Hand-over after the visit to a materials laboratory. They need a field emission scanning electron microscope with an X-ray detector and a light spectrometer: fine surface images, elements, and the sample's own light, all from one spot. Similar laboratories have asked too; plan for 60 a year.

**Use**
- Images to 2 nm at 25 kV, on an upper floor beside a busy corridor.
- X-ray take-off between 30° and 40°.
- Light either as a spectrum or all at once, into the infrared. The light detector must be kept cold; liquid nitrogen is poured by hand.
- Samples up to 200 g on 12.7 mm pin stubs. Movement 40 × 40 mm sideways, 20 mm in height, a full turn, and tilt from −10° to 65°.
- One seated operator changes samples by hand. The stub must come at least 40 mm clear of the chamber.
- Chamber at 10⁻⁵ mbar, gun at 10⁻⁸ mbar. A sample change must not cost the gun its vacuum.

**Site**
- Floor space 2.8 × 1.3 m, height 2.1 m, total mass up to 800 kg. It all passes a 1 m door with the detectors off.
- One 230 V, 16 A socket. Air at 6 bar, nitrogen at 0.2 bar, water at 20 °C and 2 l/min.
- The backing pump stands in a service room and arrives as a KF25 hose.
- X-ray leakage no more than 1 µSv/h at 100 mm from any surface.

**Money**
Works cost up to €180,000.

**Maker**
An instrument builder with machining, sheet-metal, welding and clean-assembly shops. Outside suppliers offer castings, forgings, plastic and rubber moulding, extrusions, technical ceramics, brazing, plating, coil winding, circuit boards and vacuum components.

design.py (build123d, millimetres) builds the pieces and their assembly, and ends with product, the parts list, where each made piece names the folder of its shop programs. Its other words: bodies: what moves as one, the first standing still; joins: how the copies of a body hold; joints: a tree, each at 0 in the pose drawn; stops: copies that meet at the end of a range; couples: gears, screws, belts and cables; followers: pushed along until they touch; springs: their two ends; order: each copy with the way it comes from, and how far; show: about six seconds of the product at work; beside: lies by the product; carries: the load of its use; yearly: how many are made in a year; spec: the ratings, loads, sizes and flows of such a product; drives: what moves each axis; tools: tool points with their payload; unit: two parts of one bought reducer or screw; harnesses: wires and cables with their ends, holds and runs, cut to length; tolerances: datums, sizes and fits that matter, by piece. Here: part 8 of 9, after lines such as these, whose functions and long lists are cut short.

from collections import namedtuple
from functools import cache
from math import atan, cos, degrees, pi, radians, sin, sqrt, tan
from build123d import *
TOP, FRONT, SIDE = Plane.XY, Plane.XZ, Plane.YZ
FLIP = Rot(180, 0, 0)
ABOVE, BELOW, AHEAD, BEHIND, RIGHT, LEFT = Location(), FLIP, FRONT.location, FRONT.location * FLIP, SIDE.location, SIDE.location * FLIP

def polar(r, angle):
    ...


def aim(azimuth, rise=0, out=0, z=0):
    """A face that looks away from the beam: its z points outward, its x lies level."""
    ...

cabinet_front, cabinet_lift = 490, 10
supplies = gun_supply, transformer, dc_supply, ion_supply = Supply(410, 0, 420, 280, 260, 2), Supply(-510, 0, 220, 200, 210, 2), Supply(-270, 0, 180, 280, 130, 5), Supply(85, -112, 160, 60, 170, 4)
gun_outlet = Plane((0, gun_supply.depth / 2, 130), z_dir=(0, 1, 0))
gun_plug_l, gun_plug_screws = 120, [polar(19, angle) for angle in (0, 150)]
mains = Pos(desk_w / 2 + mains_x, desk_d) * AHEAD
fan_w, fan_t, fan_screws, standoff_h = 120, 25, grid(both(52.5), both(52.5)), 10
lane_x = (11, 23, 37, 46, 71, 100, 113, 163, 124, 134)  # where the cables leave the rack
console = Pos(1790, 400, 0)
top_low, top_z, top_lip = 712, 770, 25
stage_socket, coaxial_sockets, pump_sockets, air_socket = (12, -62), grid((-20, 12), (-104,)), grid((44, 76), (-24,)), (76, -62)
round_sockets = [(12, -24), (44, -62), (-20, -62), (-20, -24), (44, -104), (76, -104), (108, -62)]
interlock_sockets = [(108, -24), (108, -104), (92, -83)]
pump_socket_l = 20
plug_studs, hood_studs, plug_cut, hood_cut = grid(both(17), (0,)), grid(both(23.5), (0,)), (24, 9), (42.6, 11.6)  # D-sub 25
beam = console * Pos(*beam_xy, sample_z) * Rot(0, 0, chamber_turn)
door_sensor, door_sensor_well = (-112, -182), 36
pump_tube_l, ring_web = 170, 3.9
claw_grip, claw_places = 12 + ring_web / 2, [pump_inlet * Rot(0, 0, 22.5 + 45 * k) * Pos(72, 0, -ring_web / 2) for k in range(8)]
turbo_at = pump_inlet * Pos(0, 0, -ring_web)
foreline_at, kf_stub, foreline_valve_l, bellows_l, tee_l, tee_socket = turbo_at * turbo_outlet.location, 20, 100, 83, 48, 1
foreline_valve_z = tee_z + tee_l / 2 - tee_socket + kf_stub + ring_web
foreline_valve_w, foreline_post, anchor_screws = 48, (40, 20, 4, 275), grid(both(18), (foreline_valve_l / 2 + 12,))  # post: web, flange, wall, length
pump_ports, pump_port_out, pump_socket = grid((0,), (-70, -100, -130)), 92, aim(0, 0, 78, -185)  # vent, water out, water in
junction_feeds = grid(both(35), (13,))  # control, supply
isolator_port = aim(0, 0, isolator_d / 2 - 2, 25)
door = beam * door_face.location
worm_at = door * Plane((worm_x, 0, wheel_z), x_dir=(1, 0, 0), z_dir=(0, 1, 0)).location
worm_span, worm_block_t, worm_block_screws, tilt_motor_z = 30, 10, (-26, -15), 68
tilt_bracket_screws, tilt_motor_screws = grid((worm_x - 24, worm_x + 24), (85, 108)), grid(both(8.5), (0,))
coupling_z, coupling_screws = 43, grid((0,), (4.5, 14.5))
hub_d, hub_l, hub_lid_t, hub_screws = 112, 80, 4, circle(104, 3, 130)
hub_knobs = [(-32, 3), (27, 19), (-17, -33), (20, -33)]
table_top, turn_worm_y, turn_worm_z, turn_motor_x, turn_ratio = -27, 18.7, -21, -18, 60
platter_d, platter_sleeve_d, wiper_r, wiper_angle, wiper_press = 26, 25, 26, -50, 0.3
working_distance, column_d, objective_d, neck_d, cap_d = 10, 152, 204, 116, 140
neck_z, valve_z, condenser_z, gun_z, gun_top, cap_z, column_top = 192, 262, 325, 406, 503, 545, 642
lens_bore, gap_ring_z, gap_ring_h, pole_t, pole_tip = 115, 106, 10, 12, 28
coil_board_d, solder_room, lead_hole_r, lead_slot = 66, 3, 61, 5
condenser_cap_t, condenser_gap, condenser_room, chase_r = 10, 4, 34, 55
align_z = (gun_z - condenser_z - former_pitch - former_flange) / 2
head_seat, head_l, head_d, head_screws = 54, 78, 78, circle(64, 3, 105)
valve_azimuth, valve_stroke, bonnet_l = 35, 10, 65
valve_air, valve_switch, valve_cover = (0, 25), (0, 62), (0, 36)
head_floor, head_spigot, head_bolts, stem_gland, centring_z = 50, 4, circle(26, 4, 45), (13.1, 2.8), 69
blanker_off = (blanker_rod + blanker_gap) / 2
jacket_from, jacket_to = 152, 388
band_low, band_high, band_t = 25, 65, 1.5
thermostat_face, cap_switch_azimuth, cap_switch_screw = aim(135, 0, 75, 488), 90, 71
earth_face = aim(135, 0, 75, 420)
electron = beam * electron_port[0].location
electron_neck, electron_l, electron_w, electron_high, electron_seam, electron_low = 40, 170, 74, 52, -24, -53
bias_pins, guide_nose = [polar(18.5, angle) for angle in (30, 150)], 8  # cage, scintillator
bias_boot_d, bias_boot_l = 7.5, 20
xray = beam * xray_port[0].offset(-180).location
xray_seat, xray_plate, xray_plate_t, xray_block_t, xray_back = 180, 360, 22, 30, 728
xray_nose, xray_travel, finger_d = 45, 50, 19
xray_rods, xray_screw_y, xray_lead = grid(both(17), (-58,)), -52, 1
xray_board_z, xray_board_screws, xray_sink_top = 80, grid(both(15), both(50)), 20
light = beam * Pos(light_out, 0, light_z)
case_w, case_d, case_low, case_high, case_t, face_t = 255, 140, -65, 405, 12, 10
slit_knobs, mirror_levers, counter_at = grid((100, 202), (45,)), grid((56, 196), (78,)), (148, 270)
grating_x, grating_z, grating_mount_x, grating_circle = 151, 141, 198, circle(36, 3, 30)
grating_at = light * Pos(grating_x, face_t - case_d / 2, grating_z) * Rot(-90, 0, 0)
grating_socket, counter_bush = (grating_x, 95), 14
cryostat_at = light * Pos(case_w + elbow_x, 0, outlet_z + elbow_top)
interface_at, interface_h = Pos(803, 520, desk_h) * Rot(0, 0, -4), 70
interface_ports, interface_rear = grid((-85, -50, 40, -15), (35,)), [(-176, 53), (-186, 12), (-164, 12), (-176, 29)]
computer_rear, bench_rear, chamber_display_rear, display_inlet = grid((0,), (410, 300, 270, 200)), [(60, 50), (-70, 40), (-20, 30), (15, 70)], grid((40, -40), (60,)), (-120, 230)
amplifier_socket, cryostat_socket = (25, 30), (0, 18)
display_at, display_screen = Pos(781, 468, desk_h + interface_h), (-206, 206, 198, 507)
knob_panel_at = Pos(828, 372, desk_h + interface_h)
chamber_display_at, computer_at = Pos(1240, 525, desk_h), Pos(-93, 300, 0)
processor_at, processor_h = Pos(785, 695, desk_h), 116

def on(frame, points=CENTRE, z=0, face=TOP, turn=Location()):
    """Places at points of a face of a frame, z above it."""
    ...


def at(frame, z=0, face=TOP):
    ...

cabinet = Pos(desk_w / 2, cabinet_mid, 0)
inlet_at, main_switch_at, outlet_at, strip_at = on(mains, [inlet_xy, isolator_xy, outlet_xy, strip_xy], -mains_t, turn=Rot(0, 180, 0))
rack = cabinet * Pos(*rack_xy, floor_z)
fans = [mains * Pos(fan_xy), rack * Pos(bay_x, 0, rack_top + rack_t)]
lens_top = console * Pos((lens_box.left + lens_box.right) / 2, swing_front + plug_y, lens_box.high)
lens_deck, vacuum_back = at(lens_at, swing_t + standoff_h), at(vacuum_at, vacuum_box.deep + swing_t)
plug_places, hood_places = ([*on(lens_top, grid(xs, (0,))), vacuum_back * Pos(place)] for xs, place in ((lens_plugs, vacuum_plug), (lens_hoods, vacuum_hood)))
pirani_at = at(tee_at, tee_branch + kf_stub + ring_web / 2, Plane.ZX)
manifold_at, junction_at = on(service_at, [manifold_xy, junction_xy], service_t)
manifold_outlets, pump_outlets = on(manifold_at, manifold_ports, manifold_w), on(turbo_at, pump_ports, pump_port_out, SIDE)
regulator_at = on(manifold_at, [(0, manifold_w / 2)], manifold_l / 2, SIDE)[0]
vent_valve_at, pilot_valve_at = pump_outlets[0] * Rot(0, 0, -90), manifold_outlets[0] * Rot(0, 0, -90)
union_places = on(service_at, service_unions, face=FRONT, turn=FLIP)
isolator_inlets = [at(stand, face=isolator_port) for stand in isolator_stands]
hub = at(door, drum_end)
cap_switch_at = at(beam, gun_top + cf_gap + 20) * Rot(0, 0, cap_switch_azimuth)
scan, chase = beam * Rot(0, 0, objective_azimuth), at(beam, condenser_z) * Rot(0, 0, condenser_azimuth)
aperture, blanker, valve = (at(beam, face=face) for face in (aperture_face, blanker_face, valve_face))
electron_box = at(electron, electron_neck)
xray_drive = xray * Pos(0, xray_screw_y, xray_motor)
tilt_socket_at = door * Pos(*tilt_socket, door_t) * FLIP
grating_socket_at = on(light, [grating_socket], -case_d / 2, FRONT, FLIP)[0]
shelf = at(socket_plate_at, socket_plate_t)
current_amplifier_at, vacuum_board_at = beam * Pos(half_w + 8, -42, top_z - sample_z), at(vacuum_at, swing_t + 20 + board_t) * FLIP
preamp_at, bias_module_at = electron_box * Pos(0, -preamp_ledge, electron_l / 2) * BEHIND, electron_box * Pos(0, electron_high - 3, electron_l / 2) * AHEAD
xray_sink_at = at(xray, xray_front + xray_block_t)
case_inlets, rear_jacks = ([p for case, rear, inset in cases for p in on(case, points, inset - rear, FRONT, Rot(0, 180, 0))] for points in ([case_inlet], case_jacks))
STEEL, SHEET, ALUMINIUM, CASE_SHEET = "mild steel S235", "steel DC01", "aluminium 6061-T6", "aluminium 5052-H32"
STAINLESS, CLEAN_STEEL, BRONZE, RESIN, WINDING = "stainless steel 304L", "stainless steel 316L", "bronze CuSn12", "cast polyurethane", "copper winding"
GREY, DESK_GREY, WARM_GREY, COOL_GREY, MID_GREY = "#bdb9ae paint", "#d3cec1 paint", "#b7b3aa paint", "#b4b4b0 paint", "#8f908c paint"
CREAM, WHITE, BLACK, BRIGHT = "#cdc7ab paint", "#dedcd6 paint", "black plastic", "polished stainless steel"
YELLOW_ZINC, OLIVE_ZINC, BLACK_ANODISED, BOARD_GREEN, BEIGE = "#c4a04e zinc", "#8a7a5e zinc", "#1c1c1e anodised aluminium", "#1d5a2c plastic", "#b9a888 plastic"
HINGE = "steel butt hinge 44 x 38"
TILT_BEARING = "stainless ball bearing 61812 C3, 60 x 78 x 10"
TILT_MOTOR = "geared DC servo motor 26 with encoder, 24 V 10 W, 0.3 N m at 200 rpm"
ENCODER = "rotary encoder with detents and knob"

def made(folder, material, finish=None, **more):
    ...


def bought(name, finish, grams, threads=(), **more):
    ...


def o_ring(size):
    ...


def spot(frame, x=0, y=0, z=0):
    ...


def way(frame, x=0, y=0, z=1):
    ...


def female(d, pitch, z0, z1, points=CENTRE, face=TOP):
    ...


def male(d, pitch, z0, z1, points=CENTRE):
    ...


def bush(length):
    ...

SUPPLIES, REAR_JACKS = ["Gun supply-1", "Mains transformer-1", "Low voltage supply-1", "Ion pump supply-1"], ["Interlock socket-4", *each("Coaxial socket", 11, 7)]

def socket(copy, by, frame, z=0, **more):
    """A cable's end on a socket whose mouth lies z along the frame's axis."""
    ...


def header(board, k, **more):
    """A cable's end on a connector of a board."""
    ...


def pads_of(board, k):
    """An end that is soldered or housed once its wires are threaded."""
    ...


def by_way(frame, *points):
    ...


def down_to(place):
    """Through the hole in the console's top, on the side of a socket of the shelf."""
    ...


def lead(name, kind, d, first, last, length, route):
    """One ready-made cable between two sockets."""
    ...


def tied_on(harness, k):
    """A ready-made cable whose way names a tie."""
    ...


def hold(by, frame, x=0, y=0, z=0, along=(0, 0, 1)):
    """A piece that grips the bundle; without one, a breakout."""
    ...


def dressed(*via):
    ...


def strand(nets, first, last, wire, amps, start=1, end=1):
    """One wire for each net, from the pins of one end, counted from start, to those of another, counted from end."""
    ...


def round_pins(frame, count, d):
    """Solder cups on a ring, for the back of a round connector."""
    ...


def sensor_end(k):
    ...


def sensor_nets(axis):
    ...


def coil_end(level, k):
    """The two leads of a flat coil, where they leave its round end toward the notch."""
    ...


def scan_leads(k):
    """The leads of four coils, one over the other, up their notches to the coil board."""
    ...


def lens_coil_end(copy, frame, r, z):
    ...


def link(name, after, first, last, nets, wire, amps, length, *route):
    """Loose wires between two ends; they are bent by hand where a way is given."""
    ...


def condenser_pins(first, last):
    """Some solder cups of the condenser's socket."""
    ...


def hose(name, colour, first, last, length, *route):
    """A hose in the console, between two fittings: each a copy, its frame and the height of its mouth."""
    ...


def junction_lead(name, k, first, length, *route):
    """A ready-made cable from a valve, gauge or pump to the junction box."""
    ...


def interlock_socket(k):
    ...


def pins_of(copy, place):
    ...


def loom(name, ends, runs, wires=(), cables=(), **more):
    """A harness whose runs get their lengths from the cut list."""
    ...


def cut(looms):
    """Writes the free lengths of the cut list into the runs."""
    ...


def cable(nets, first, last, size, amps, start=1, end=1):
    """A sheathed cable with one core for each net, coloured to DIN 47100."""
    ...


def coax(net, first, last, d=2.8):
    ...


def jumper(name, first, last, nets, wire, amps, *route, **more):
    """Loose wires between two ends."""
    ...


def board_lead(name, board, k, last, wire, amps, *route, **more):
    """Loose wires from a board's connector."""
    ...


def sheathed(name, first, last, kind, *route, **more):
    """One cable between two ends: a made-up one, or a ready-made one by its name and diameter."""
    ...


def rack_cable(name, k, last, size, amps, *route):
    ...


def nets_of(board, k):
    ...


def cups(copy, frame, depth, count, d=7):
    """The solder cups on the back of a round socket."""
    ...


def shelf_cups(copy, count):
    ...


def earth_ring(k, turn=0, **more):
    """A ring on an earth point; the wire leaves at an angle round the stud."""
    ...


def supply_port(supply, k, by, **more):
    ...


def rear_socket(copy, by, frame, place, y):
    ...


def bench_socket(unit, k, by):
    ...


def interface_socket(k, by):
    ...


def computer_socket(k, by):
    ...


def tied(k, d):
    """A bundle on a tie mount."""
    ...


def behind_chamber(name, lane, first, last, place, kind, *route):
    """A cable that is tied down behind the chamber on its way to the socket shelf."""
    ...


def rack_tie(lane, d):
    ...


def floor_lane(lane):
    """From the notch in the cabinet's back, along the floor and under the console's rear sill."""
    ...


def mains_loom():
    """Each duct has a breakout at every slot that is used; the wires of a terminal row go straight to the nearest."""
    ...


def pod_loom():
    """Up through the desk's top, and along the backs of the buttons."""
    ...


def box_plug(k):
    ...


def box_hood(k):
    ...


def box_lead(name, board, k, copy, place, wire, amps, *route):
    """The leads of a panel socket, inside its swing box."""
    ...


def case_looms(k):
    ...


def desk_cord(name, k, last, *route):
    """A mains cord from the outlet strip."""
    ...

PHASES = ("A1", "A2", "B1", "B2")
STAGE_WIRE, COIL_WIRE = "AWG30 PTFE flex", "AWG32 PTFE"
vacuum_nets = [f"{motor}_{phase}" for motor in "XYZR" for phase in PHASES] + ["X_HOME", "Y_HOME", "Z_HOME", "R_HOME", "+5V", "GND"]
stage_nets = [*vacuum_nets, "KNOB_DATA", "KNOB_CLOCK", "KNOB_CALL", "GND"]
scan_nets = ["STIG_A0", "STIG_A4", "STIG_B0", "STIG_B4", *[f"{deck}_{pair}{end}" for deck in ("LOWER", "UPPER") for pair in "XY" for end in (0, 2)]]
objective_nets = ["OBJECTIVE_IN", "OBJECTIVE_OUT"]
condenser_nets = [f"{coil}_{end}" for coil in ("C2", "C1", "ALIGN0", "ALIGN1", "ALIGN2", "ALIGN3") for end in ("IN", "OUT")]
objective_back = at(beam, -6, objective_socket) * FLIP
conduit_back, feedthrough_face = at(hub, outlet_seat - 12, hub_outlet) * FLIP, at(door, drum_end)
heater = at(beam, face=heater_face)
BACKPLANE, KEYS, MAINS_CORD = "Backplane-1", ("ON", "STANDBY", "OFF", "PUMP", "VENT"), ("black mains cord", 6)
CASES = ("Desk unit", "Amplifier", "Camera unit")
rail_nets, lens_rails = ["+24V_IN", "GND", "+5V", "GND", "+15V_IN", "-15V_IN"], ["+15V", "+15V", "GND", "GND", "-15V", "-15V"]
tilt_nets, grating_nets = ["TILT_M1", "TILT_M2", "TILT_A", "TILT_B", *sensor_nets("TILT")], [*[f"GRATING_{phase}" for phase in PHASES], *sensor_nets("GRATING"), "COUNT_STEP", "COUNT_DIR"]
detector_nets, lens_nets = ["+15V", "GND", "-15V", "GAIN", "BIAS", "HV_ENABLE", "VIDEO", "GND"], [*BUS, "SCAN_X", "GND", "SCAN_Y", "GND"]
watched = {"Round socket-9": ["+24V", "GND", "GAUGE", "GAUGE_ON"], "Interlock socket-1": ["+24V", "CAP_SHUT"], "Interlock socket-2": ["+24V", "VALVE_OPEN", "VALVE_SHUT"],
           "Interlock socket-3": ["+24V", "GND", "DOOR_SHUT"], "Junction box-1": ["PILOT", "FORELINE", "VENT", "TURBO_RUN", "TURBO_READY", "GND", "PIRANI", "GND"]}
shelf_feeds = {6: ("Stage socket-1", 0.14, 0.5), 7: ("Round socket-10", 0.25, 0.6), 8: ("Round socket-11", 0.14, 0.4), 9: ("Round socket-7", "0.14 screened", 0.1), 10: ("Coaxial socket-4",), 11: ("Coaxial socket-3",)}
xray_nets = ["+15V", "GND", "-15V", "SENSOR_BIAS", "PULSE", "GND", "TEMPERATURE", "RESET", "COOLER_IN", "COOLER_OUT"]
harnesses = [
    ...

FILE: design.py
    {
        "name": "Hub conduit", "after": "Hub board-1",
        "ends": {"pins": socket("Conduit fitting-1", "lead", conduit_back, pins=round_pins(conduit_back, len(stage_nets), 10)), "board": pads_of("Hub board-1", 1)},
        "runs": [["pins", 100, *by_way(hub, (-42, 10, 42), (-22, 27, 46)), "board"]], "wires": strand(stage_nets, "pins", "board", "AWG28", 0.5),
    },
    {
        "name": "Hub feedthrough", "after": "Hub board-1",
        "ends": {"pins": socket("Stage feedthrough-1", "solder", feedthrough_face, pins=round_pins(feedthrough_face, len(vacuum_nets), 14)), "board": pads_of("Hub board-1", 2)},
        "runs": [["pins", 95, *by_way(hub, (0, 0, 30), (0, -14, 52)), "board"]], "wires": strand(vacuum_nets, "pins", "board", "AWG28", 0.5),
    },
    *[{
        "name": f"Stage knob {k}", "after": "Hub board-1",
        "ends": {"board": header("Hub board-1", k + 2, keyed="label"), "knob": socket(f"Encoder-{k}", "solder", place * FLIP, 16, pitch=2)},
        "runs": [["board", 110, "knob"]], "wires": strand([f"KNOB{k}_A", "GND", f"KNOB{k}_B"], "board", "knob", "AWG28 flex", 0.001),
    } for k, place in enumerate(on(hub, hub_knobs, hub_l + hub_lid_t), 1)],
    *[scan_leads(k) for k in range(4)],
    {
        "name": "Objective socket", "after": "Round socket-2",
        "ends": {"pins": socket("Round socket-2", "lead", objective_back, pins=round_pins(objective_back, 14, 5)), "board": header("Coil board-1", 5)},
        "runs": [dressed("pins", 95, *by_way(scan, (74, -1, 165), (lead_hole_r, -2, 170), (lead_hole_r, -2, 184), (54, -2, 189.5), (43, -2, 189.5), (38.5, -2, 195), (35, -2, 203)), "board")],
        "wires": strand(scan_nets, "pins", "board", COIL_WIRE, 0.5) + strand(objective_nets, "pins", "board", "AWG24 PTFE", 0.5, 13, 13),
    },
    link("Objective coil", "@scan coils", lens_coil_end("Objective coil-1", scan * Rot(0, 0, 25), lens_bore / 2 - 1, 160), header("Coil board-1", 6), objective_nets, "AWG28 PTFE", 0.5, 101,
         *by_way(scan, (60, 25, 160), (lead_hole_r, 3, 170), (lead_hole_r, 3, 184), (54, 3.5, 189.5), (43, 3, 189.5), (39, 3, 195), (37, 3, 204), (31, 9, 205))),
    link("Lower condenser", "Round socket-1", condenser_pins(1, 2), lens_coil_end("Condenser coil-1", chase, 48, 14), condenser_nets[:2], "AWG28 PTFE", 1, 20, *by_way(chase, (58, 0, 19))),
    link("Upper condenser", "Round socket-1", condenser_pins(3, 4), lens_coil_end("Condenser coil-2", chase, 48, 52), condenser_nets[2:4], "AWG28 PTFE", 1, 45, *by_way(chase, (59, 2, 22), (chase_r + 1, 2.5, 29), (chase_r + 1, 1, 48))),
    {
        "name": "Alignment coils", "after": "Scan coil-20",
        "ends": {"pins": {**condenser_pins(5, 12), "after": "Round socket-1"}, **{f"c{k}": coil_end(4, k) for k in range(4)}},
        "holds": {"slot": hold(None, chase, 20, 0, 35, (1, 0, 0))},
        "runs": [dressed("pins", 55, *by_way(chase, (58, -1, 22), (chase_r - 2, -1, 29), (50, 0, 36.5), (26, 0, 36.5)), "slot"),
                 *[dressed("slot", length, *by_way(chase, *[(*polar(12.5, turn), align_z + 5) for turn in turns]), f"c{k}") for k, (length, *turns) in enumerate(((32, -25, -60, -100), (50, 25, 60, 100, 140, 170), (31, 25, 60, 80), (17, -15)))]],
        "wires": [wire for k in range(4) for wire in strand(condenser_nets[4 + 2 * k:6 + 2 * k], "pins", f"c{k}", COIL_WIRE, 0.3, 1 + 2 * k)],
    },
    {
        "name": "Blanker lead", "after": "@blanker",
        "ends": {"rod": socket("Blanker electrode-1", "solder", blanker * Pos(blanker_off, 0), head_floor + 6), "socket": socket("Coaxial socket-2", "solder", at(blanker, head_l + 52) * FLIP)},
        "runs": [["rod", 130, *by_way(blanker, (14, 0, 66), (0, 15, 69), (-12, 0, 72), (0, 0, 84)), "socket"]], "wires": [["BLANK", "socket.1", "rod.1", "AWG28 PTFE flex white", 0.01]],
    },
    {
        "name": "Bake band", "after": "Heater socket-1",
        "ends": {"socket": socket("Heater socket-1", "lead", heater * Pos(0, 12, 16) * BEHIND, pitch=3), "stat": socket("Bake thermostat-1", "lead", at(beam, 11, thermostat_face) * Pos(0, -7.5) * AHEAD, pitch=4),
                 "band": socket("Bake band-1", "lead", beam * Rot(0, 0, jacket_from) * Pos(column_d / 2 - band_t / 2, 0, gun_z + band_low + 4) * AHEAD * Rot(0, 0, 90), pitch=2),
                 "earth": {**socket("Earth washer-1", "ring M4", at(beam, face=earth_face) * RIGHT), "row": way(heater)}},
        "holds": {"fork": hold(None, heater, 0, 24, 17, (0, 1, 0))},
        "runs": [dressed("socket", 12, "fork", 67, *by_way(heater, (0, 62, 19)), "stat"), dressed("fork", 40, *by_way(heater, (4, 38, 12), (12, 44, 3)), "band"), dressed("fork", 38, *by_way(heater, (8, 34, 14), (22, 32, 9)), "earth")],
        "wires": [["L", "socket.1", "stat.1", "AWG20 PTFE 600 V white", 1.3], ["L_BAKE", "stat.2", "band.1", "AWG20 PTFE 600 V white", 1.3], ["N", "socket.2", "band.2", "AWG20 PTFE 600 V white", 1.3], ["PE", "socket.3", "earth.1", "AWG20 PTFE 600 V green-yellow"]],
    },
    tied_on(lead("Door interlock", "grey cable", 3, socket("Door sensor-1", "lead", door * Pos(*door_sensor, -22.5) * FLIP), interlock_socket(3), 130,
                 [*by_way(beam, (-113, -74, -200), (-150, -50, -210)), "tie", 515, spot(beam, -245, 60, -185), *down_to(interlock_sockets[2])]), 19),
    hose("Nitrogen", "clear", ("Service union-1", union_places[0] * FLIP, 18), ("Vent valve-1", vent_valve_at, 44), 580, (100, 270, 270), (190, 150, 480), (215, 30, 546)),
    hose("Water out", "clear", ("Service union-2", union_places[1] * FLIP, 18), ("Hose fitting-9", pump_outlets[1], 16), 555, (140, 270, 270), (205, 150, 450), (195, 25, 516)),
    hose("Water in", "clear", ("Service union-3", union_places[2] * FLIP, 18), ("Hose fitting-10", pump_outlets[2], 16), 515, (180, 270, 270), (220, 150, 420), (185, 20, 486)),
    hose("Air supply", "blue", ("Service union-4", union_places[3] * FLIP, 18), ("Air regulator-1", at(regulator_at, 21) * RIGHT, 24), 125),
    *[hose(f"Isolator air {k + 1}", "clear", (f"Hose fitting-{k + 1}", manifold_outlets[k + 1], 16), (f"Hose fitting-{k + 5}", isolator_inlets[k], 16), *run) for k, run in enumerate((
        (735, (100, 170, 330), (-60, 110, 350), (-130, -60, 470), (-140, -160, 545)), (635, (125, 180, 340), (60, 140, 540), (-60, 140, 570), (-140, 165, 548)),
        (665, (175, 170, 330), (250, 20, 380), (170, -110, 470), (135, -165, 540)), (400, (175, 200, 330), (130, 180, 480), (145, 175, 540)),
    ))],

    lead("Pilot air", "white PU hose", 4, socket("Pilot valve-1", "fitting", pilot_valve_at, 44), socket("Air union-1", "fitting", shelf * Pos(*air_socket) * FLIP, 14), 260, by_way(console, (70, 210, 315), (-50, 235, 335))),
    junction_lead("Pilot valve", 0, socket("Pilot valve-1", "M12 4", at(pilot_valve_at, 20) * AHEAD, 50), 290, (-30, 170, 260), (10, 130, 320), (80, 130, 320)),
    junction_lead("Pirani gauge", 1, socket("Pirani gauge-1", "M12 4", pirani_at, 78 + ring_web / 2), 465, (40, 210, 632), (85, 195, 560), (110, 165, 380)),
    junction_lead("Foreline valve", 2, socket("Foreline valve-1", "M12 4", at(foreline_at, foreline_valve_z + foreline_valve_l / 2) * LEFT, 92), 330, (185, 290, 425), (170, 170, 370)),
    junction_lead("Turbo pump", 3, socket("Turbo pump-1", "M12 power 5", at(turbo_at, face=pump_socket)), 255, (175, 10, 410), (182, 100, 330)),
    junction_lead("Vent valve", 4, socket("Vent valve-1", "M12 4", at(vent_valve_at, 20) * AHEAD, 50), 480, (150, -135, 520), (215, -70, 430), (210, 90, 330)),
    {
        "name": "Tilt motor", "after": "@tilt motor",
        "ends": {"pins": pins_of("Round socket-12", tilt_socket_at), "motor": socket("Tilt motor-1", "lead", at(worm_at, tilt_motor_z + 118), pitch=1.6), "sensor": sensor_end(5)},
        "runs": [{"via": ["pins", 90, *by_way(door, (-91, 180, 58), (-82, 205, 54)), "motor"], "cover": "twisted"}, dressed("pins", 168, *by_way(door, (-90, 160, 62), (-68, 140, 65), (-58, 100, 65), (-20, 82, 40)), "sensor")],
        "wires": strand(tilt_nets[:6], "pins", "motor", "AWG28", 0.6) + strand(sensor_nets("TILT"), "pins", "sensor", STAGE_WIRE, 0.01, 5),
    },
    {
        "name": "Grating motor", "after": "Round socket-13",
        "ends": {"pins": cups("Round socket-13", grating_socket_at, 6, len(grating_nets)), "motor": socket("Grating motor-1", "lead", grating_at * Pos(0, 22, 16) * Rot(-90, 0, 0), pitch=1.6),
                 "sensor": sensor_end(6), "counter": cups("Wavelength counter-1", on(light, [counter_at], case_d / 2, FRONT)[0], counter_bush, 5, 5)},
        "holds": {"fork": hold(None, light, grating_x, -20, 88, (0, -1, 0)), "tape": {**hold("tape", light, 180, face_t + 1.6 - case_d / 2, 205), "on": "Middle face-1"}},
        "runs": [{"via": ["pins", 90, "fork"], "cover": "twisted"}, dressed("fork", 48, spot(light, grating_x, -42, 94), "motor"),
                 dressed("fork", 89, *by_way(light, (140, -36, 90), (110, -34, 102), (104, -22, 122)), "sensor"),
                 dressed("fork", 146, *by_way(light, (165, -40, 92), (180, -48, 112), (180, -48, 172)), "tape", 85, *by_way(light, (172, -50, 232), (152, -40, 262)), "counter")],
        "wires": strand(grating_nets[:4], "pins", "motor", "AWG26", 0.4) + strand(grating_nets[4:7], "pins", "sensor", STAGE_WIRE, 0.01, 5) + strand(grating_nets[4:], "pins", "counter", STAGE_WIRE, 0.01, 5),
    },
]
cabinet_looms = [
    mains_loom(), pod_loom(),
    board_lead("Panel fan", "Power board-1", 4, socket("Fan-1", "lead", fans[0] * Pos(40, fan_w / 2, 6) * BEHIND, pitch=1.5), "AWG26", 0.13, spot(mains, 25, 250, 42), after="Power board-1"),
    board_lead("Rack fan", BACKPLANE, 2, socket("Fan-2", "lead", fans[1] * Pos(fan_w / 2, -30, 6) * RIGHT, pitch=1.5), "AWG26", 0.13, spot(rack, 2, -40, 155), after="Fan-2"),
    rack_cable("Rack supply", 1, supply_port(dc_supply, 3, "Mini-Fit 2x3", keyed="label"), 0.75, 4, (28, 20, 235), (0, 20, 310), (-200, 80, 300)),
    rack_cable("Power link", 3, header("Power board-1", 3), "0.14 screened", 0.05, (69, 15, 235), (40, 60, 320), (-150, 175, 300), (-400, 140, 280)),
    rack_cable("Ion monitor", 4, supply_port(ion_supply, 2, "Micro-Fit 2x2"), "0.14 screened", 0.01, (98, 15, 235), (100, -20, 300), (101, -95, 300)),
    rack_cable("Gun control", 5, supply_port(gun_supply, 1, "D-sub 9"), "0.14 screened", 0.05, (123, 15, 235), (170, 40, 370), (380, 95, 420)),
    sheathed("Ion supply", supply_port(dc_supply, 4, "Mini-Fit 2x1"), supply_port(ion_supply, 3, "Mini-Fit 2x1"), cable(rail_nets[:2], "a", "b", 1, 2.5),
             *by_way(cabinet, (-195, 60, 265), (-120, -100, 300), (90, -135, 320)), after="@mains panel"),
]
console_looms = [
    behind_chamber("Cap interlock", 0, socket("Cap switch-1", "lead", cap_switch_at * Pos(80, 0, 9) * RIGHT), interlock_socket(1), interlock_sockets[0], cable(watched["Interlock socket-1"], "a", "b", 0.14, 0.01),
                   (16, 108, 518), (54, 112, 470), (56, 118, 390), (60, 190, 240), (70, 280, 40), (65, 308, -150)),
    behind_chamber("Valve switches", 1, socket("Valve cylinder-1", "lead", on(at(valve, bonnet_l), [valve_switch], 26, FRONT)[0]), interlock_socket(2), interlock_sockets[1],
                   cable(watched["Interlock socket-2"], "a", "b", 0.14, 0.01), (168, 122, 200), (175, 200, 100), (120, 320, -110)),
    behind_chamber("Valve air", 2, socket("Valve cylinder-1", "fitting", on(at(valve, bonnet_l), [valve_air], 36, FRONT)[0]), socket("Air union-1", "fitting", shelf * Pos(*air_socket), 14), air_socket,
                   ("white PU hose", 4), (140, 105, 195), (160, 190, 120), (115, 340, -110)),
    behind_chamber("Spectrometer", 3, socket("Round socket-13", "push-pull 9", grating_socket_at, 10), socket("Round socket-11", "push-pull 9", shelf * Pos(*round_sockets[6]), 10), round_sockets[6],
                   ("grey cable", 5), (395, 155, 60), (330, 190, -130), (140, 365, -205)),
    loom("Console trunk", {**{f"J{k}": header(BACKPLANE, k, keyed="label") for k in shelf_feeds}, **{copy: shelf_cups(copy, len(nets_of(BACKPLANE, k))) for k, (copy, *_) in shelf_feeds.items()}},
         [*[[f"J{k}", "tie"] for k in shelf_feeds], {"via": ["tie", *floor_lane(4), spot(shelf, 14, -50, -310), "fork"], "cover": "grey braid"}, *[["fork", copy] for copy, *_ in shelf_feeds.values()]],
         cables=[cable(nets_of(BACKPLANE, k), f"J{k}", copy, *size) if size else coax(nets_of(BACKPLANE, k)[0], f"J{k}", copy) for k, (copy, *size) in shelf_feeds.items()],
         holds={"tie": rack_tie(4, 16), "fork": hold(None, shelf, 14, -75, -190)}, after="@desk"),
    loom("Lens trunk", {"supply": supply_port(dc_supply, 2, "Mini-Fit 2x3", keyed="label"), "rack": header(BACKPLANE, 12), "plug 1": box_plug(1), "plug 2": box_plug(2), "hood 1": box_hood(1), "hood 2": box_hood(2),
                        "objective": shelf_cups("Round socket-6", 14), "condenser": shelf_cups("Round socket-5", 12)},
         [["supply", *by_way(cabinet, (-240, 112, 290), (-20, 100, 300), (28, 80, 220), (28, 85, 135)), "tie 1", *floor_lane(1), spot(console, -120, 260, 90), "fork"], ["rack", "tie 2", *floor_lane(5), spot(console, -220, 270, 80), "fork"],
          ["objective", spot(shelf, 20, -62, -170), "fork"], ["condenser", spot(shelf, -10, -30, -170), "fork"],
          {"via": ["fork", "t5", *by_way(console, (-291, -170, 135), (-291, -262, 150)), "t3", *by_way(console, (-286, -280, 330), (-280, -272, 430), (-258, -275, 478)), "t1", spot(lens_top, -110, 22, 26), "spread"], "cover": "ties"},
          ["spread", spot(lens_top, -5, 8, 62), "plug 1"], ["spread", spot(lens_top, 45, 10, 62), "plug 2"], ["spread", spot(lens_top, 50, 26, 28), "hood 1"], ["spread", *by_way(lens_top, (60, 36, 38), (140, 28, 28)), "hood 2"]],
         cables=[cable(lens_rails, "supply", "plug 1", 0.75, 3), cable(lens_nets, "rack", "plug 2", "0.14 screened", 0.05), cable(scan_nets + objective_nets, "objective", "hood 1", 0.25, 0.5), cable(condenser_nets, "condenser", "hood 2", 0.14, 1)],
         holds={"tie 1": rack_tie(1, 8), "tie 2": rack_tie(5, 6), "fork": hold(None, console, -275, 190, 135, (-1, -2, 0)), "spread": hold(None, lens_top, -60, 22, 32, (1, 0, 0)), **{f"t{k}": tied(k, 17) for k in (1, 3, 5)}}, after="@desk"),
    loom("Vacuum trunk", {"rack": header(BACKPLANE, 13), "plug": box_plug(3), "hood": box_hood(3), **{copy: shelf_cups(copy, len(nets)) for copy, nets in list(watched.items())[:-1]},
                          "Junction box-1": socket("Junction box-1", "M12 8", on(junction_at, junction_feeds, 20, FRONT)[0])},
         [["rack", "tie", *floor_lane(6), spot(console, -250, 260, 60), "fork"], *[[copy, "rise"] for copy in list(watched)[:-1]], {"via": ["rise", spot(console, -150, 220, 130), "fork"], "cover": "ties"},
          ["Junction box-1", *by_way(console, (70, 35, 190), (-100, 120, 80), (-215, 225, 85)), "fork"],
          {"via": ["fork", "t6", *by_way(console, (-293, -190, 109), (-278, -285, 140), (-284, -300, 205)), "t4", *by_way(console, (-285, -325, 380), (-278, -325, 500), (-268, -300, 552)), "t2"], "cover": "ties"},
          ["t2", spot(vacuum_back, -185, -22, 45), "plug"], ["t2", "hood"]],
         cables=[cable(nets_of(BACKPLANE, 13), "rack", "plug", 0.25, 0.5), *[cable(nets, copy, "hood", 0.14, 0.4, end=1 + sum(map(len, list(watched.values())[:k]))) for k, (copy, nets) in enumerate(watched.items())]],
         holds={"tie": rack_tie(6, 6), "rise": hold(None, shelf, 92, -100, -170), "fork": hold(None, console, -282, 180, 105, (-1, -2, 0)), **{f"t{k}": tied(k, 13) for k in (2, 4, 6)}}, after="@desk"),
    sheathed("Pump supply", supply_port(dc_supply, 1, "Mega-Fit 2x1"), socket("Junction box-1", "M12 power 4", on(junction_at, junction_feeds, 20, FRONT)[1]), cable(rail_nets[:2], "a", "b", 2.5, 8.5),
             *by_way(cabinet, (-270, 122, 305), (-30, 115, 310), (16, 80, 220), (16, 85, 135)), "tie", *floor_lane(0), *by_way(console, (90, 150, 60), (170, 20, 130)), holds={"tie": rack_tie(0, 9)}, after="@desk"),
    *[sheathed(f"Ion pump feed {k + 1}", supply_port(ion_supply, k, "BNC", keyed="label"), socket(f"Pump socket-{k + 1}", "BNC", shelf * Pos(pump_sockets[k]) * FLIP, pump_socket_l + 8, keyed="label"), coax(f"PUMP_{k + 1}", "a", "b", 5),
               *by_way(rack, (lane_x[k + 2] + 15 * k, -130, 275), (lane_x[k + 2], 0, 250), (lane_x[k + 2], 30, 80)), "tie", *floor_lane(k + 2), spot(shelf, *pump_sockets[1 - k], -280), holds={"tie": rack_tie(k + 2, 5)}, after="@desk") for k in (0, 1)],
    sheathed("Bake feed", socket("Bake outlet-1", "C13", outlet_at, 2.5), shelf_cups("Round socket-8", 3),
             {"kind": "3x0.75 white mains cable", "from": "a", "to": "b", "cores": [[net, str(pin), str(pin), colour, 1.3] for pin, (net, colour) in enumerate((("L", "brown"), ("N", "blue"), ("PE", "green-yellow")), 1)]},
             [291, 1000, 250], [310, 1040, 50], [450, 1055, 10], [1690, 1055, 10], [1820, 820, 10], [1800, 720, 50], spot(shelf, 0, -24, -240), after="@desk"),
    loom("Console earth", {"a": earth_ring(9, 90), "b": earth_ring(6, 180)}, [["a", *floor_lane(7), *by_way(shelf, (-80, -60, -250), (-70, -85, -40)), "b"]], [["PE", "a.1", "b.1", "2.5 mm2 green-yellow"]], after="@desk"),
    loom("Column earth", {"a": earth_ring(10), "b": earth_ring(11)}, [["a", *by_way(console, (-50, 178, 668), (-28, 150, 685), (-50, 123, 710)), "b"]], [["PE", "a.1", "b.1", "2.5 mm2 flex green-yellow"]], after="@desk"),
    loom("Lens box earth", {"a": earth_ring(7, 270), "b": earth_ring(8, 225)}, [["a", *by_way(console, (-298, -366, 540), (-285, -368, 472), (-245, -340, 479), (-150, -318, 479)), "b"]],
         [["CHASSIS", "a.1", "b.1", "1.5 mm2 flex orange"]], after="@desk"),
    *[box_lead(name, "Lens board-1", k, copy, place, wire, amps, spot(lens_deck, middle, -66, 52), spot(place, z=-32)) for k, (name, copy, place, wire, amps, middle) in enumerate((
        ("Lens supply", "Power plug-1", plug_places[0], "AWG20", 3, 54), ("Lens control", "Power plug-2", plug_places[1], "AWG26", 0.05, 86),
        ("Objective drive", "Signal hood-1", hood_places[0], "AWG24", 0.5, 128), ("Condenser drive", "Signal hood-2", hood_places[1], "AWG26", 1, 208)), 1)],
    box_lead("Vacuum supply", "Vacuum board-1", 1, "Power plug-3", plug_places[2], "AWG26", 0.5),
    box_lead("Vacuum signals", "Vacuum board-1", 2, "Signal hood-3", hood_places[2], "AWG28", 0.4),
]
detector_looms = [
    board_lead("Detector socket", "Preamplifier board-1", 1, cups("Round socket-3", electron_box * Pos(0, 14, electron_l), 6, 8), "AWG28", 0.1, *by_way(electron_box, (-14, 0, 128), (-12, 30, 138)), after="Round socket-3"),
    board_lead("Photomultiplier", "Preamplifier board-1", 2, socket("Photomultiplier-1", "lead", electron_box, 110, pitch=2), "AWG28", 0.02, *by_way(electron_box, (10, 8, 135), (14, -8, 152), (6, -18, 135)), after="Round socket-3"),
    board_lead("Bias supply", "Preamplifier board-1", 3, socket("Bias module-1", "lead", bias_module_at * Pos(12, -25, 7) * AHEAD, pitch=2), "AWG28", 0.07, *by_way(electron_box, (18, 32, 148), (21, -5, 145)), after="Round socket-3"),
    *[jumper(f"{name} bias", socket("Bias module-1", "lead", bias_module_at * Pos(x, 25, 7) * BEHIND), socket(f"Bias feedthrough-{k}", "mould", electron_box * Pos(x, y), bias_boot_l), [name.upper()], "AWG24 silicone", 0.001, after="Bias module-1")
      for k, (name, (x, y)) in enumerate(zip(("Cage", "Scintillator"), bias_pins), 1)],
    *[loom(f"{name} lead", {"a": socket(f"Bias feedthrough-{k}", "weld", electron * Pos(bias_pins[k - 1]) * FLIP, 8), "b": last}, [dressed("a", *by_way(electron * Rot(0, 0, turn), *route), "b")],
           [[name.upper(), "a.1", "b.1", "AWG26 PTFE white", 0.001]], after=step) for k, name, turn, last, route, step in (
        (1, "Cage", 30, socket("Collector cage-1", "weld", electron * Pos(polar(16.2, 30)), -77), [(18.5, 0, -55)], "Collector cage-1"),
        (2, "Scintillator", 150, socket("Light guide-1", "lead", at(electron, face=aim(150, 0, 8, -90))), [(18.5, 0, -50), (12.5, 0, -68), (12.5, 0, -90)], "Light guide-1"))],
    loom("X-ray sensor", {"a": socket("X-ray sensor-1", "lead", xray * Pos(0, 7.2, xray_nose + 22), pitch=0.6), "b": header("X-ray board-1", 2, after="X-ray board-1")},
         [dressed("a", *by_way(xray_sink_at, (0, 7.2, 2.5), (0, 33, 2.5), (0, 33, xray_board_z - 48)), "b")], strand(nets_of("X-ray board-1", 2), "a", "b", COIL_WIRE, 0.4), after="X-ray front block-1"),
    loom("X-ray head", {"pins": cups("Round socket-4", xray * Pos(0, xray_screw_y, xray_back), 6, 14), "motor": socket("X-ray motor-1", "lead", at(xray_drive, 45), pitch=1.6), "board": header("X-ray board-1", 1)},
         [{"via": ["pins", *by_way(xray_drive, (22, 0, 112), (-22, 0, 78)), "motor"], "cover": "twisted"},
          {"via": ["pins", *by_way(xray_sink_at, (-18, -60, 195), (-25, -62, 160), (-40.7, -36, 165), (-40.7, 15, 168), (-28, 28, 165)), "board"], "cover": "twisted"}],
         strand(xray_nets, "pins", "board", "AWG28 PTFE", 0.4) + strand([f"SLIDE_{phase}" for phase in PHASES], "pins", "motor", "AWG26", 0.7, 11), after="X-ray board-1"),
]
controller_looms = [harness for k in range(3) for harness in case_looms(k)]
desk_looms = [
    desk_cord("Computer", 0, computer_socket(0, "C13"), (150, 1100, 120), (-80, 900, 300)),
    desk_cord("Chamber display", 1, rear_socket("Chamber display-1", "C13", chamber_display_at, chamber_display_rear[1], 251), (600, 1120, 220), (1120, 1000, 600), (1200, 910, 780)),
    *[desk_cord(name, k, bench_socket(unit, 1, "C13"), (x - 200, 1110 - 10 * k, 260 + 20 * k), (x, 1010, 650)) for name, k, unit, x in (("Tube supply", 2, 2, 930), ("Lower processor", 3, 0, 720), ("Upper processor", 4, 1, 690))],
    desk_cord("Interface", 5, interface_socket(0, "C13"), (450, 1060, 400), (620, 960, 720), (638, 850, 795)),
    desk_cord("Display", 6, rear_socket("Display stand-1", "C13", display_at, display_inlet, 56), (430, 1050, 430), (605, 965, 740), (622, 840, 830), (640, 680, 940)),
    *[desk_cord(CASES[k], 9 - k, socket(f"Case inlet-{k + 1}", "C13", case_inlets[k] * Pos(-9, 0), 2.5), (300 + 10 * k, 1020 + 12 * k, 640 + 30 * k)) for k in range(3)],
    sheathed("Scan link", header(BACKPLANE, 15), interface_socket(1, "USB-A"), ("black USB cable", 4), "tie", [840, 930, 130], [760, 960, 450], [640, 930, 720], [630, 840, 758], holds={"tie": rack_tie(9, 4)}, after="Computer-1"),
    sheathed("Auxiliary video", header(BACKPLANE, 14), socket(REAR_JACKS[5], "BNC", rear_jacks[5], 12), coax("SIGNAL_OUT", "a", "b"), "tie", [825, 930, 130], [700, 950, 450], [540, 940, 900], holds={"tie": rack_tie(8, 3)}, after="Computer-1"),
    sheathed("Host link", interface_socket(2, "USB-B"), computer_socket(1, "USB-A"), ("black USB cable", 4), [650, 850, 756], [620, 925, 700], [300, 935, 540], [-50, 910, 360]),
    sheathed("Host video", interface_socket(3, "HDMI"), computer_socket(3, "HDMI"), ("black HDMI cable", 6), [640, 850, 770], [600, 940, 690], [300, 950, 490], [-60, 915, 270]),
    sheathed("Spectrum link", bench_socket(0, 2, "USB-B"), computer_socket(2, "USB-A"), ("grey USB cable", 4), [740, 965, 720], [320, 965, 510], [-55, 925, 320]),
    sheathed("Processor link", bench_socket(0, 3, "RJ45"), bench_socket(1, 3, "RJ45"), ("grey Cat6", 5), spot(processor_at, 15, 285, 128)),
    sheathed("Tube signal", bench_socket(2, 3, "BNC"), bench_socket(1, 0, "BNC"), ("black coax", 4), [940, 1000, 850]),
    *[sheathed(f"Video link {k}", *[socket(REAR_JACKS[n], "BNC", rear_jacks[n], 12) for n in (2 * k - 1, 2 * k)], ("black coax", 4), spot(rear_jacks[2 * k - 1], -12, -50, 90)) for k in (1, 2)],
    sheathed("Knob panel", socket("Knob panel-1", "lead", knob_panel_at * Pos(230, 100, 14) * BEHIND), socket("Scan interface-1", "USB-A", on(interface_at, interface_ports, 206, SIDE)[3]), ("grey USB cable", 3), [1085, 515, 815]),
    sheathed("Cryostat", rear_socket("Cryostat-1", "push-pull 6", cryostat_at, cryostat_socket, 46), bench_socket(2, 0, "push-pull 6"), ("black cable", 6),
             *by_way(light, (270, 150, 150), (190, 160, -60)), *by_way(console, (345, 20, top_z + 6), (270, 380, top_z + 6), (60, 520, 560)), [1400, 1000, 520], [1110, 990, 720]),
    sheathed("Current amplifier", rear_socket("Current amplifier-1", "M8 4", current_amplifier_at, amplifier_socket, 36), socket(REAR_JACKS[0], "M8 4", rear_jacks[0], 12), ("grey cable", 4.5),
             *by_way(console, (270, -40, top_z + 8), (300, 150, top_z + 5), (240, 380, top_z + 5), (40, 500, 580)), [1300, 970, 470], [700, 990, 520], [490, 975, 720]),
]
# Cut list: the free lengths of each harness's runs, in their order
cut_list = {
    "Mains": [79, 48, 48, 48, 48, 48, 48, 48, 48, 18, 18, 18, 36, 36, 36, 36, 36, 48, 48, 48, 48, 48, 48, 48, 48, 48, 36, 18, 18, 18, 36, 36, 36, 36, 36, 191, 169, 126, 76, 179, 129,
              213, 212, 132, 252, 161, 107, 138, 150, 238, 220, 220, 404],
    "Pod buttons": [376, 305, 330, 23, 23, 44, 66, 29, 29, 29, 29], "Panel fan": [95], "Rack fan": [75], "Rack supply": [480], "Power link": [735], "Ion monitor": [285],
    "Gun control": [535], "Ion supply": [600], "Cap interlock": [875, 790], "Valve switches": [630, 835], "Valve air": [640, 880], "Spectrometer": [710, 985],
    "Console trunk": [195, 200, 195, 190, 190, 190, 1485, 190, 205, 220, 195, 190, 195],
    "Lens trunk": [605, 1805, 190, 1385, 365, 355, 98, 470, 355, 165, 125, 175, 180, 270], "Vacuum trunk": [185, 1265, 180, 190, 165, 165, 295, 565, 90, 540, 360, 120, 53],
    "Pump supply": [655, 1995], "Ion pump feed 1": [505, 1805], "Ion pump feed 2": [505, 1735], "Bake feed": [2570], "Console earth": [1430], "Column earth": [175], "Lens box earth": [380],
    "Lens supply": [115], "Lens control": [110], "Objective drive": [105], "Condenser drive": [110], "Vacuum supply": [55], "Vacuum signals": [50], "Detector socket": [110],
    "Photomultiplier": [135], "Bias supply": [245], "Cage bias": [125], "Scintillator bias": [125], "Cage lead": [67], "Scintillator lead": [85], "X-ray sensor": [490],
    "X-ray head": [150, 240], "Desk unit mains": [56, 44, 37], "Desk unit supply": [215], "Desk unit input": [265], "Desk unit output": [265], "Desk unit control 1": [110],
    "Desk unit control 2": [110], "Desk unit control 3": [110], "Desk unit control 4": [100], "Desk unit control 5": [100], "Desk unit control 6": [100],
    "Desk unit control 7": [110], "Desk unit control 8": [110], "Desk unit control 9": [110], "Desk unit control 10": [110], "Desk unit control 11": [100],
    "Desk unit control 12": [105], "Desk unit control 13": [100], "Desk unit control 14": [100], "Desk unit control 15": [100], "Amplifier mains": [54, 44, 37],
    "Amplifier supply": [115], "Amplifier input": [165], "Amplifier output": [165], "Amplifier control 1": [65], "Amplifier control 2": [100], "Amplifier control 3": [60],
    "Amplifier control 4": [90], "Amplifier control 5": [135], "Amplifier control 6": [130], "Amplifier control 7": [120], "Amplifier control 8": [120],
    "Amplifier control 9": [110], "Amplifier control 10": [105], "Amplifier control 11": [85], "Amplifier control 12": [65], "Amplifier control 13": [60],
    "Amplifier control 14": [80], "Amplifier control 15": [80], "Amplifier control 16": [80], "Camera unit mains": [54, 44, 37], "Camera unit supply": [100],
    "Camera unit input": [150], "Camera unit output": [150], "Camera unit control 1": [60], "Camera unit control 2": [65], "Camera unit control 3": [60],
    "Camera unit control 4": [60], "Camera unit control 5": [75], "Camera unit control 6": [75], "Computer cord": [920], "Chamber display cord": [1445],
    "Tube supply cord": [1185], "Lower processor cord": [940], "Upper processor cord": [1005], "Interface cord": [965], "Display cord": [1185], "Desk unit cord": [555],
    "Amplifier cord": [725], "Camera unit cord": [885], "Scan link": [170, 1025], "Auxiliary video": [190, 1125], "Host link": [1250], "Host video": [1290],
    "Spectrum link": [1215], "Processor link": [205], "Tube signal": [315], "Video link 1": [285], "Video link 2": [295], "Knob panel": [140], "Cryostat": [2415],
    "Current amplifier": [2560],
}
harnesses += cut(cabinet_looms + console_looms + detector_looms + controller_looms + desk_looms)

product = {
    "name": "Field emission scanning electron microscope",
    "yearly": 60,
    "pieces": {
        "Desk top": made("desk_top", "MDF", DESK_GREY),
        "Cabinet cheek": made("cabinet_cheek", SHEET, GREY),
        "Cabinet rail": made("cabinet_rail", STEEL, GREY),
        "Desk bearer": made("desk_bearer", STEEL, GREY),
        "Desk gusset": made("desk_gusset", STEEL, GREY),
        "Desk foot": made("desk_foot", STEEL, MID_GREY),
        "Glide block": made("glide_block", STEEL, MID_GREY),
        "Glide": bought("levelling glide 32 with M8 stud", BLACK, 30, male(8, 1.25, cabinet_lift, cabinet_lift + 25)),
        "Cabinet floor": made("cabinet_floor", STEEL, GREY),
        "Knee panel": made("knee_panel", SHEET, GREY),
        "Cabinet back": made("cabinet_back", SHEET, GREY),
        "Gun supply": bought("field emission gun supply 30 kV 200 uA, 230 V 150 W", "zinc steel", 34000, female(4, 0.7, -11, 0, gun_plug_screws, gun_outlet)),
        "Mains transformer": bought("cased isolating transformer 230 V 3500 VA", "zinc steel", 33000),
        "Low voltage supply": bought("linear power supply 230 V to 24 V, 5 V and plus and minus 15 V, 500 W", "aluminium", 8000),
        "Ion pump supply": bought("two-channel ion pump supply 5 kV, 24 V 60 W", "zinc steel", 1800),
        "Mains panel": made("mains_panel", SHEET, "zinc steel"),
        "Mains inlet": bought("snap-in mains inlet C20 with filter, 16 A", BLACK, 70),
        "Main switch": bought("snap-in two-pole rocker switch and circuit breaker, 230 V 16 A", BLACK, 35),
        "Bake outlet": bought("snap-in mains outlet C13", BLACK, 15),
        "Outlet strip": bought("outlet strip with leads, ten C13, 230 V 10 A", BLACK, 450),
        "Mounting rail": bought("DIN rail TS 35 x 7.5, 300 long", "zinc steel", 100),
        "Contactor": bought("two-pole contactor 230 V 25 A, coil 24 V, with rail clip", "#d8d8d2 plastic", 200),
        "Standby supply": bought("fused power supply 230 V to 24 V, 15 W, with rail clip", "#4a4f55 plastic", 80),
        "Line breaker": bought("miniature circuit breaker C6, with rail clip", "#d8d8d2 plastic", 110),
        "Terminal block": bought("distribution terminal block, eight ways, with rail clip", "grey plastic", 70),
        "Duct": bought("wiring duct 30 x 40 with springy fingers, 306 long", "grey plastic", 40, material="PP"),
        "Standoff": {"bought": "STANDOFF M3x10"},
        "Clinch nut": {"bought": "CLINCH M4"},
        "Power board": made("power_board", "FR4", BOARD_GREEN),
        "Fan": bought("fan 120 x 25, 24 V 3 W", BLACK, 160),
        "Rack side": made("rack_side", CASE_SHEET),
        "Rack rail": made("rack_rail", ALUMINIUM),
        "Card guide": bought("push-in card guide 160", "#b3261e plastic", 8, material="PC"),
        "Backplane": made("backplane", "FR4", BOARD_GREEN),
        "Card socket": bought("DIN 41612 socket, type C, 64-pole", "grey plastic", 12),
        "Card plug": bought("DIN 41612 plug, type C, 64-pole", "grey plastic", 12),
        "Scan card": made("scan_card", "FR4", BOARD_GREEN),
        "Video card": made("video_card", "FR4", BOARD_GREEN),
        "Stage card": made("stage_card", "FR4", BOARD_GREEN),
        "Cable comb": made("cable_comb", SHEET, "zinc steel"),
        "Rack hood": made("rack_hood", SHEET, "zinc steel"),
        "Button pod": made("button_pod", RESIN, GREY),
        "Pod lid": made("pod_lid", "aluminium 5052-H32", DESK_GREY),
        "On button": bought("lit push button 24 V, green", "#1f7f86 plastic", 12, bush(18)),
        "Standby button": bought("lit push button 24 V, yellow", "#c2b06a plastic", 12, bush(18)),
        "Off button": bought("lit push button 24 V, red", "#9c2f48 plastic", 12, bush(18)),
        "Vacuum button": bought("lit push button 24 V, white", "white plastic", 12, bush(18)),
        "Bush nut": {"bought": "ISO4035 M10x0.75"},
        "Frame leg": made("frame_leg", STEEL, GREY),
        "Leg plate": made("leg_plate", STEEL, GREY),
        "Levelling foot": bought("levelling foot 110 with M16 stud", BLACK, 550, male(16, 2, 22, 80)),
        "Head rail": made("head_rail", STEEL, GREY),
        "Sill rail": made("sill_rail", STEEL, GREY),
        "Side rail": made("side_rail", STEEL, GREY),
        "Frame gusset": made("frame_gusset", STEEL, GREY),
        "Hinge strip": made("hinge_strip", STEEL, GREY),
        "Lock strip": made("lock_strip", STEEL, GREY),
        "Isolator hanger": made("isolator_hanger", STEEL, GREY),
        "Socket plate": made("socket_plate", SHEET, GREY),
        "Tie rod": {"bought": "ROD M6x190"},  # screwed into the hanger with thread locker
        "Dish nut": {"bought": "ISO4032 M6"},
        "Isolator dish": made("isolator_dish", STEEL, "zinc steel"),
        "Isolator": bought("self-levelling air spring isolator 76 x 202, 150 kg at 6 bar", "aluminium", 1300, female(8, 1.25, 0, 26) + female(8, 1.25, 170, 202) + female(10, 1, -9, 0, face=isolator_port)),
        "Platform": made("platform", STEEL, "black paint"),
        "Down stop": made("down_stop", STEEL, "zinc steel", threads=male(12, 1.75, 3, 18)),
        "Console top": made("console_top", RESIN, DESK_GREY),
        "Chamber seat": made("chamber_seat", STEEL, "blackened steel"),
        "Side cover": made("side_cover", SHEET, GREY),
        "Cover strip": made("cover_strip", "foam", "black rubber"),
        "Rear cover": made("rear_cover", SHEET, GREY),
        "Frame leaf": bought(HINGE, YELLOW_ZINC, 25),
        "Box leaf": bought(HINGE, YELLOW_ZINC, 20),
        "Lens box": made("lens_box", SHEET, YELLOW_ZINC),
        "Lens box back": made("lens_box_back", SHEET, YELLOW_ZINC),
        "Lens hinge ear": made("lens_hinge_ear", SHEET, YELLOW_ZINC),
        "Lens lock ear": made("lens_lock_ear", SHEET, YELLOW_ZINC),
        "Long spacer": bought("hexagon spacer M4, 90 long", "brass", 22, female(4, 0.7, 0, 90)),
        "Earth bar": made("earth_bar", "brass C360", "nickel"),
        "Weld bush": bought("stud-welding bush ISO 13918 IT M3 x 10", YELLOW_ZINC, 1.7, female(3, 0.5, 2, standoff_h), material=STEEL),
        "Lens board": made("lens_board", "FR4", BOARD_GREEN),
        "Lens heat sink": made("lens_heat_sink", "aluminium 6063-T6", BLACK_ANODISED),
        "Power amplifier": bought("power operational amplifier LM675 with insulating pad and shoulder bush", BLACK, 2),
        "Tie mount": bought("self-adhesive cable tie mount 19 x 19", "white plastic", 1),
        "Power plug": bought("power connector 6-pole with its panel socket and leads", "#a3261d plastic", 15, male(3, 0.5, -4, 0, plug_studs)),
        "Signal hood": bought("D-sub 25 connector with side-entry hood, its panel socket and leads", BLACK, 30, male(3, 0.5, -4, 0, hood_studs)),
        "Vacuum box": made("vacuum_box", SHEET, OLIVE_ZINC),
        "Vacuum box back": made("vacuum_box_back", SHEET, OLIVE_ZINC),
        "Vacuum hinge ear": made("vacuum_hinge_ear", SHEET, OLIVE_ZINC),
        "Vacuum lock ear": made("vacuum_lock_ear", SHEET, OLIVE_ZINC),
        "Short spacer": bought("hexagon spacer M4, 50 long", "brass", 12, female(4, 0.7, 0, 50)),
        "Board spacer": bought("hexagon spacer M3, 20 long", "brass", 3, female(3, 0.5, 0, 20)),
        "Vacuum board": made("vacuum_board", "FR4", BOARD_GREEN),
        "Chamber": made("chamber", STEEL, WARM_GREY, inside="nickel"),
        "Pump flange": made("pump_flange", STAINLESS),
        "Wide seal": o_ring("110x3"),
        "Pump tube": made("pump_tube", STAINLESS),
        "Inlet flange": made("inlet_flange", STAINLESS),
        "Inlet ring": bought("ISO100 centring ring with splinter screen, 1.2 mm slots", "stainless steel", 38),
        "Inlet seal": o_ring("104x5.3"),
        "Turbo pump": bought("water-cooled turbomolecular pump 250 l/s ISO-K 100, 24 V 180 W", "#3a3b3d paint", 6500, female(10, 1, pump_port_out - 9, pump_port_out, pump_ports, SIDE)),
        "Tapped claw": bought("ISO-K claw, tapped M8", "zinc steel", 60, female(8, 1.25, 1.5, claw_grip + 8)),
        "Plain claw": bought("ISO-K claw, plain", "zinc steel", 60),
        "Centring ring": bought("KF25 centring ring", "stainless steel", 7),
        "Foreline seal": o_ring("28x5"),
        "Foreline valve": bought("in-line solenoid vacuum valve KF25, shut without power, 24 V 10 W", "aluminium", 750, female(5, 0.8, foreline_valve_w / 2 - 8, foreline_valve_w / 2, anchor_screws, SIDE)),
        "Foreline tee": made("foreline_tee", STAINLESS),
        "Pirani gauge": bought("Pirani gauge KF25, 24 V 1 W", "#3a3b3d paint", 130),
        "Service plate": made("service_plate", STEEL, GREY),
        "Service union": bought("push-in bulkhead union for 6 hose", "stainless steel", 22, male(12, 1, -18, 0)),
        "Air manifold": made("air_manifold", ALUMINIUM),

        "Air regulator": bought("air pressure regulator with filter, 1 to 8 bar", "aluminium", 90, male(10, 1, -6, 0)),
        "Pilot valve": bought("3/2 solenoid air valve for sub-base mounting, 24 V 2 W", BLACK, 70),
        "Vent valve": bought("solenoid vent valve, shut without power, 24 V 2 W", "stainless steel", 90, male(10, 1, -6, 0)),
        "Hose fitting": bought("push-in fitting M10 x 1 with sealing ring, for 6 hose", "stainless steel", 14, male(10, 1, -6, 0)),
        "Junction box": bought("M12 distribution box, five ports", "#2b2b2d plastic", 160),
        "Clamp half": bought("KF25 clamp", "aluminium", 35),
        "Foreline flange": made("foreline_flange", STAINLESS),
        "Foreline post": made("foreline_post", STEEL, GREY),
        "Diffraction blank": made("diffraction_blank", ALUMINIUM, WARM_GREY),
        "Spare blank": made("spare_blank", ALUMINIUM, WARM_GREY),
        "Gauge flange": made("gauge_flange", STAINLESS),
        "Vacuum gauge": bought("Pirani and cold cathode gauge KF25, 24 V 2 W", "#3a3b3d paint", 700),
        "Camera flange": made("camera_flange", ALUMINIUM),
        "Chamber camera": bought("infrared chamber camera with sealed lens, 12 V 3 W", WARM_GREY, 450, male(25.4, 0.794, -10, 0)),
        "Camera window": bought("lead glass window 24 x 5", "clear", 9, material="glass"),
        "Large port seal": o_ring("76x2.5"),
        "Small port seal": o_ring("36x2.5"),
        "Hose clamp": made("hose_clamp", ALUMINIUM, WARM_GREY),
        "Current amplifier": bought("specimen current preamplifier 15 V", MID_GREY, 400),
        "Door bush": made("door_bush", BRONZE),
        "Door seal": bought("FKM O-ring 290 x 3.53", "black rubber", 17, material="rubber FKM"),
        "Door sensor": bought("inductive proximity switch M8 with lead, 24 V", "stainless steel", 8, male(8, 1, 0, 22)),
        "Door": made("door", STEEL, WARM_GREY),
        "Door rod": made("door_rod", "stainless steel 304", "chrome"),
        "Handle post": made("handle_post", ALUMINIUM, MID_GREY),
        "Door handle": made("door_handle", ALUMINIUM, "#77776f paint"),
        "Current flange": made("current_flange", ALUMINIUM, WARM_GREY),
        "Nose seal": o_ring("24x2"),
        "Coaxial socket": bought("hermetic BNC socket", "nickel", 15, bush(10)),
        "Tilt bearing outer": bought(TILT_BEARING, "steel", 60),
        "Tilt bearing inner": bought(TILT_BEARING, "steel", 45),
        "Port seal": o_ring("59.5x3"),
        "Tilt drum": made("tilt_drum", STAINLESS),
        "Stage feedthrough": bought("weld-in vacuum feedthrough 26-pin with PTFE leads", "stainless steel", 70, material="stainless steel 304"),
        "Tilt wheel": made("tilt_wheel", BRONZE),
        "Index pin": {"bought": "ISO2338 4x20"},
        "Tilt worm": made("tilt_worm", "stainless steel 303"),
        "Worm block": made("worm_block", ALUMINIUM),
        "Worm bearing outer": {"bought": "BEARING 686"},
        "Worm bearing inner": {"bought": "BEARING 686"},
        "Worm coupling": bought("beam coupling 14 x 18, bores 6", "aluminium", 6, female(3, 0.5, 3, 7, coupling_screws, FRONT)),
        "Tilt motor bracket": made("tilt_motor_bracket", "aluminium 5052-H32", WARM_GREY),
        "Tilt motor": bought(TILT_MOTOR, "black paint", 290, female(3, 0.5, 0, 7, tilt_motor_screws)),
        "Tilt motor shaft": bought(TILT_MOTOR, "steel", 6),
        "Tilt cover": made("tilt_cover", RESIN, WARM_GREY),
        "Stage hub": made("stage_hub", ALUMINIUM, WARM_GREY),
        "Hub lid": made("hub_lid", ALUMINIUM, WARM_GREY),
        "Board stud": bought("hexagon stud spacer M3, 10 long", "nickel", 2, male(3, 0.5, -5, 0) + female(3, 0.5, 4, 10)),
        "Hub board": made("hub_board", "FR4", BOARD_GREEN),
        "Conduit fitting": bought("circular connector M23, 26-pole, with leads and conduit adapter", "grey plastic", 12, male(20, 1.5, -12, 0)),
        "Encoder": bought(ENCODER, "nickel", 12, bush(16)),
        "Encoder knob": bought(ENCODER, BLACK, 8),
        "Tilt cradle": made("tilt_cradle", ALUMINIUM),
        "Wire guide": made("wire_guide", "PEEK", BEIGE),
        "Stage knee": made("stage_knee", ALUMINIUM),
        "Y table": made("y_table", ALUMINIUM),
        "X table": made("x_table", ALUMINIUM, threads=female(3, 0.5, table_top - 9, table_top, [polar(wiper_r, wiper_angle)])),
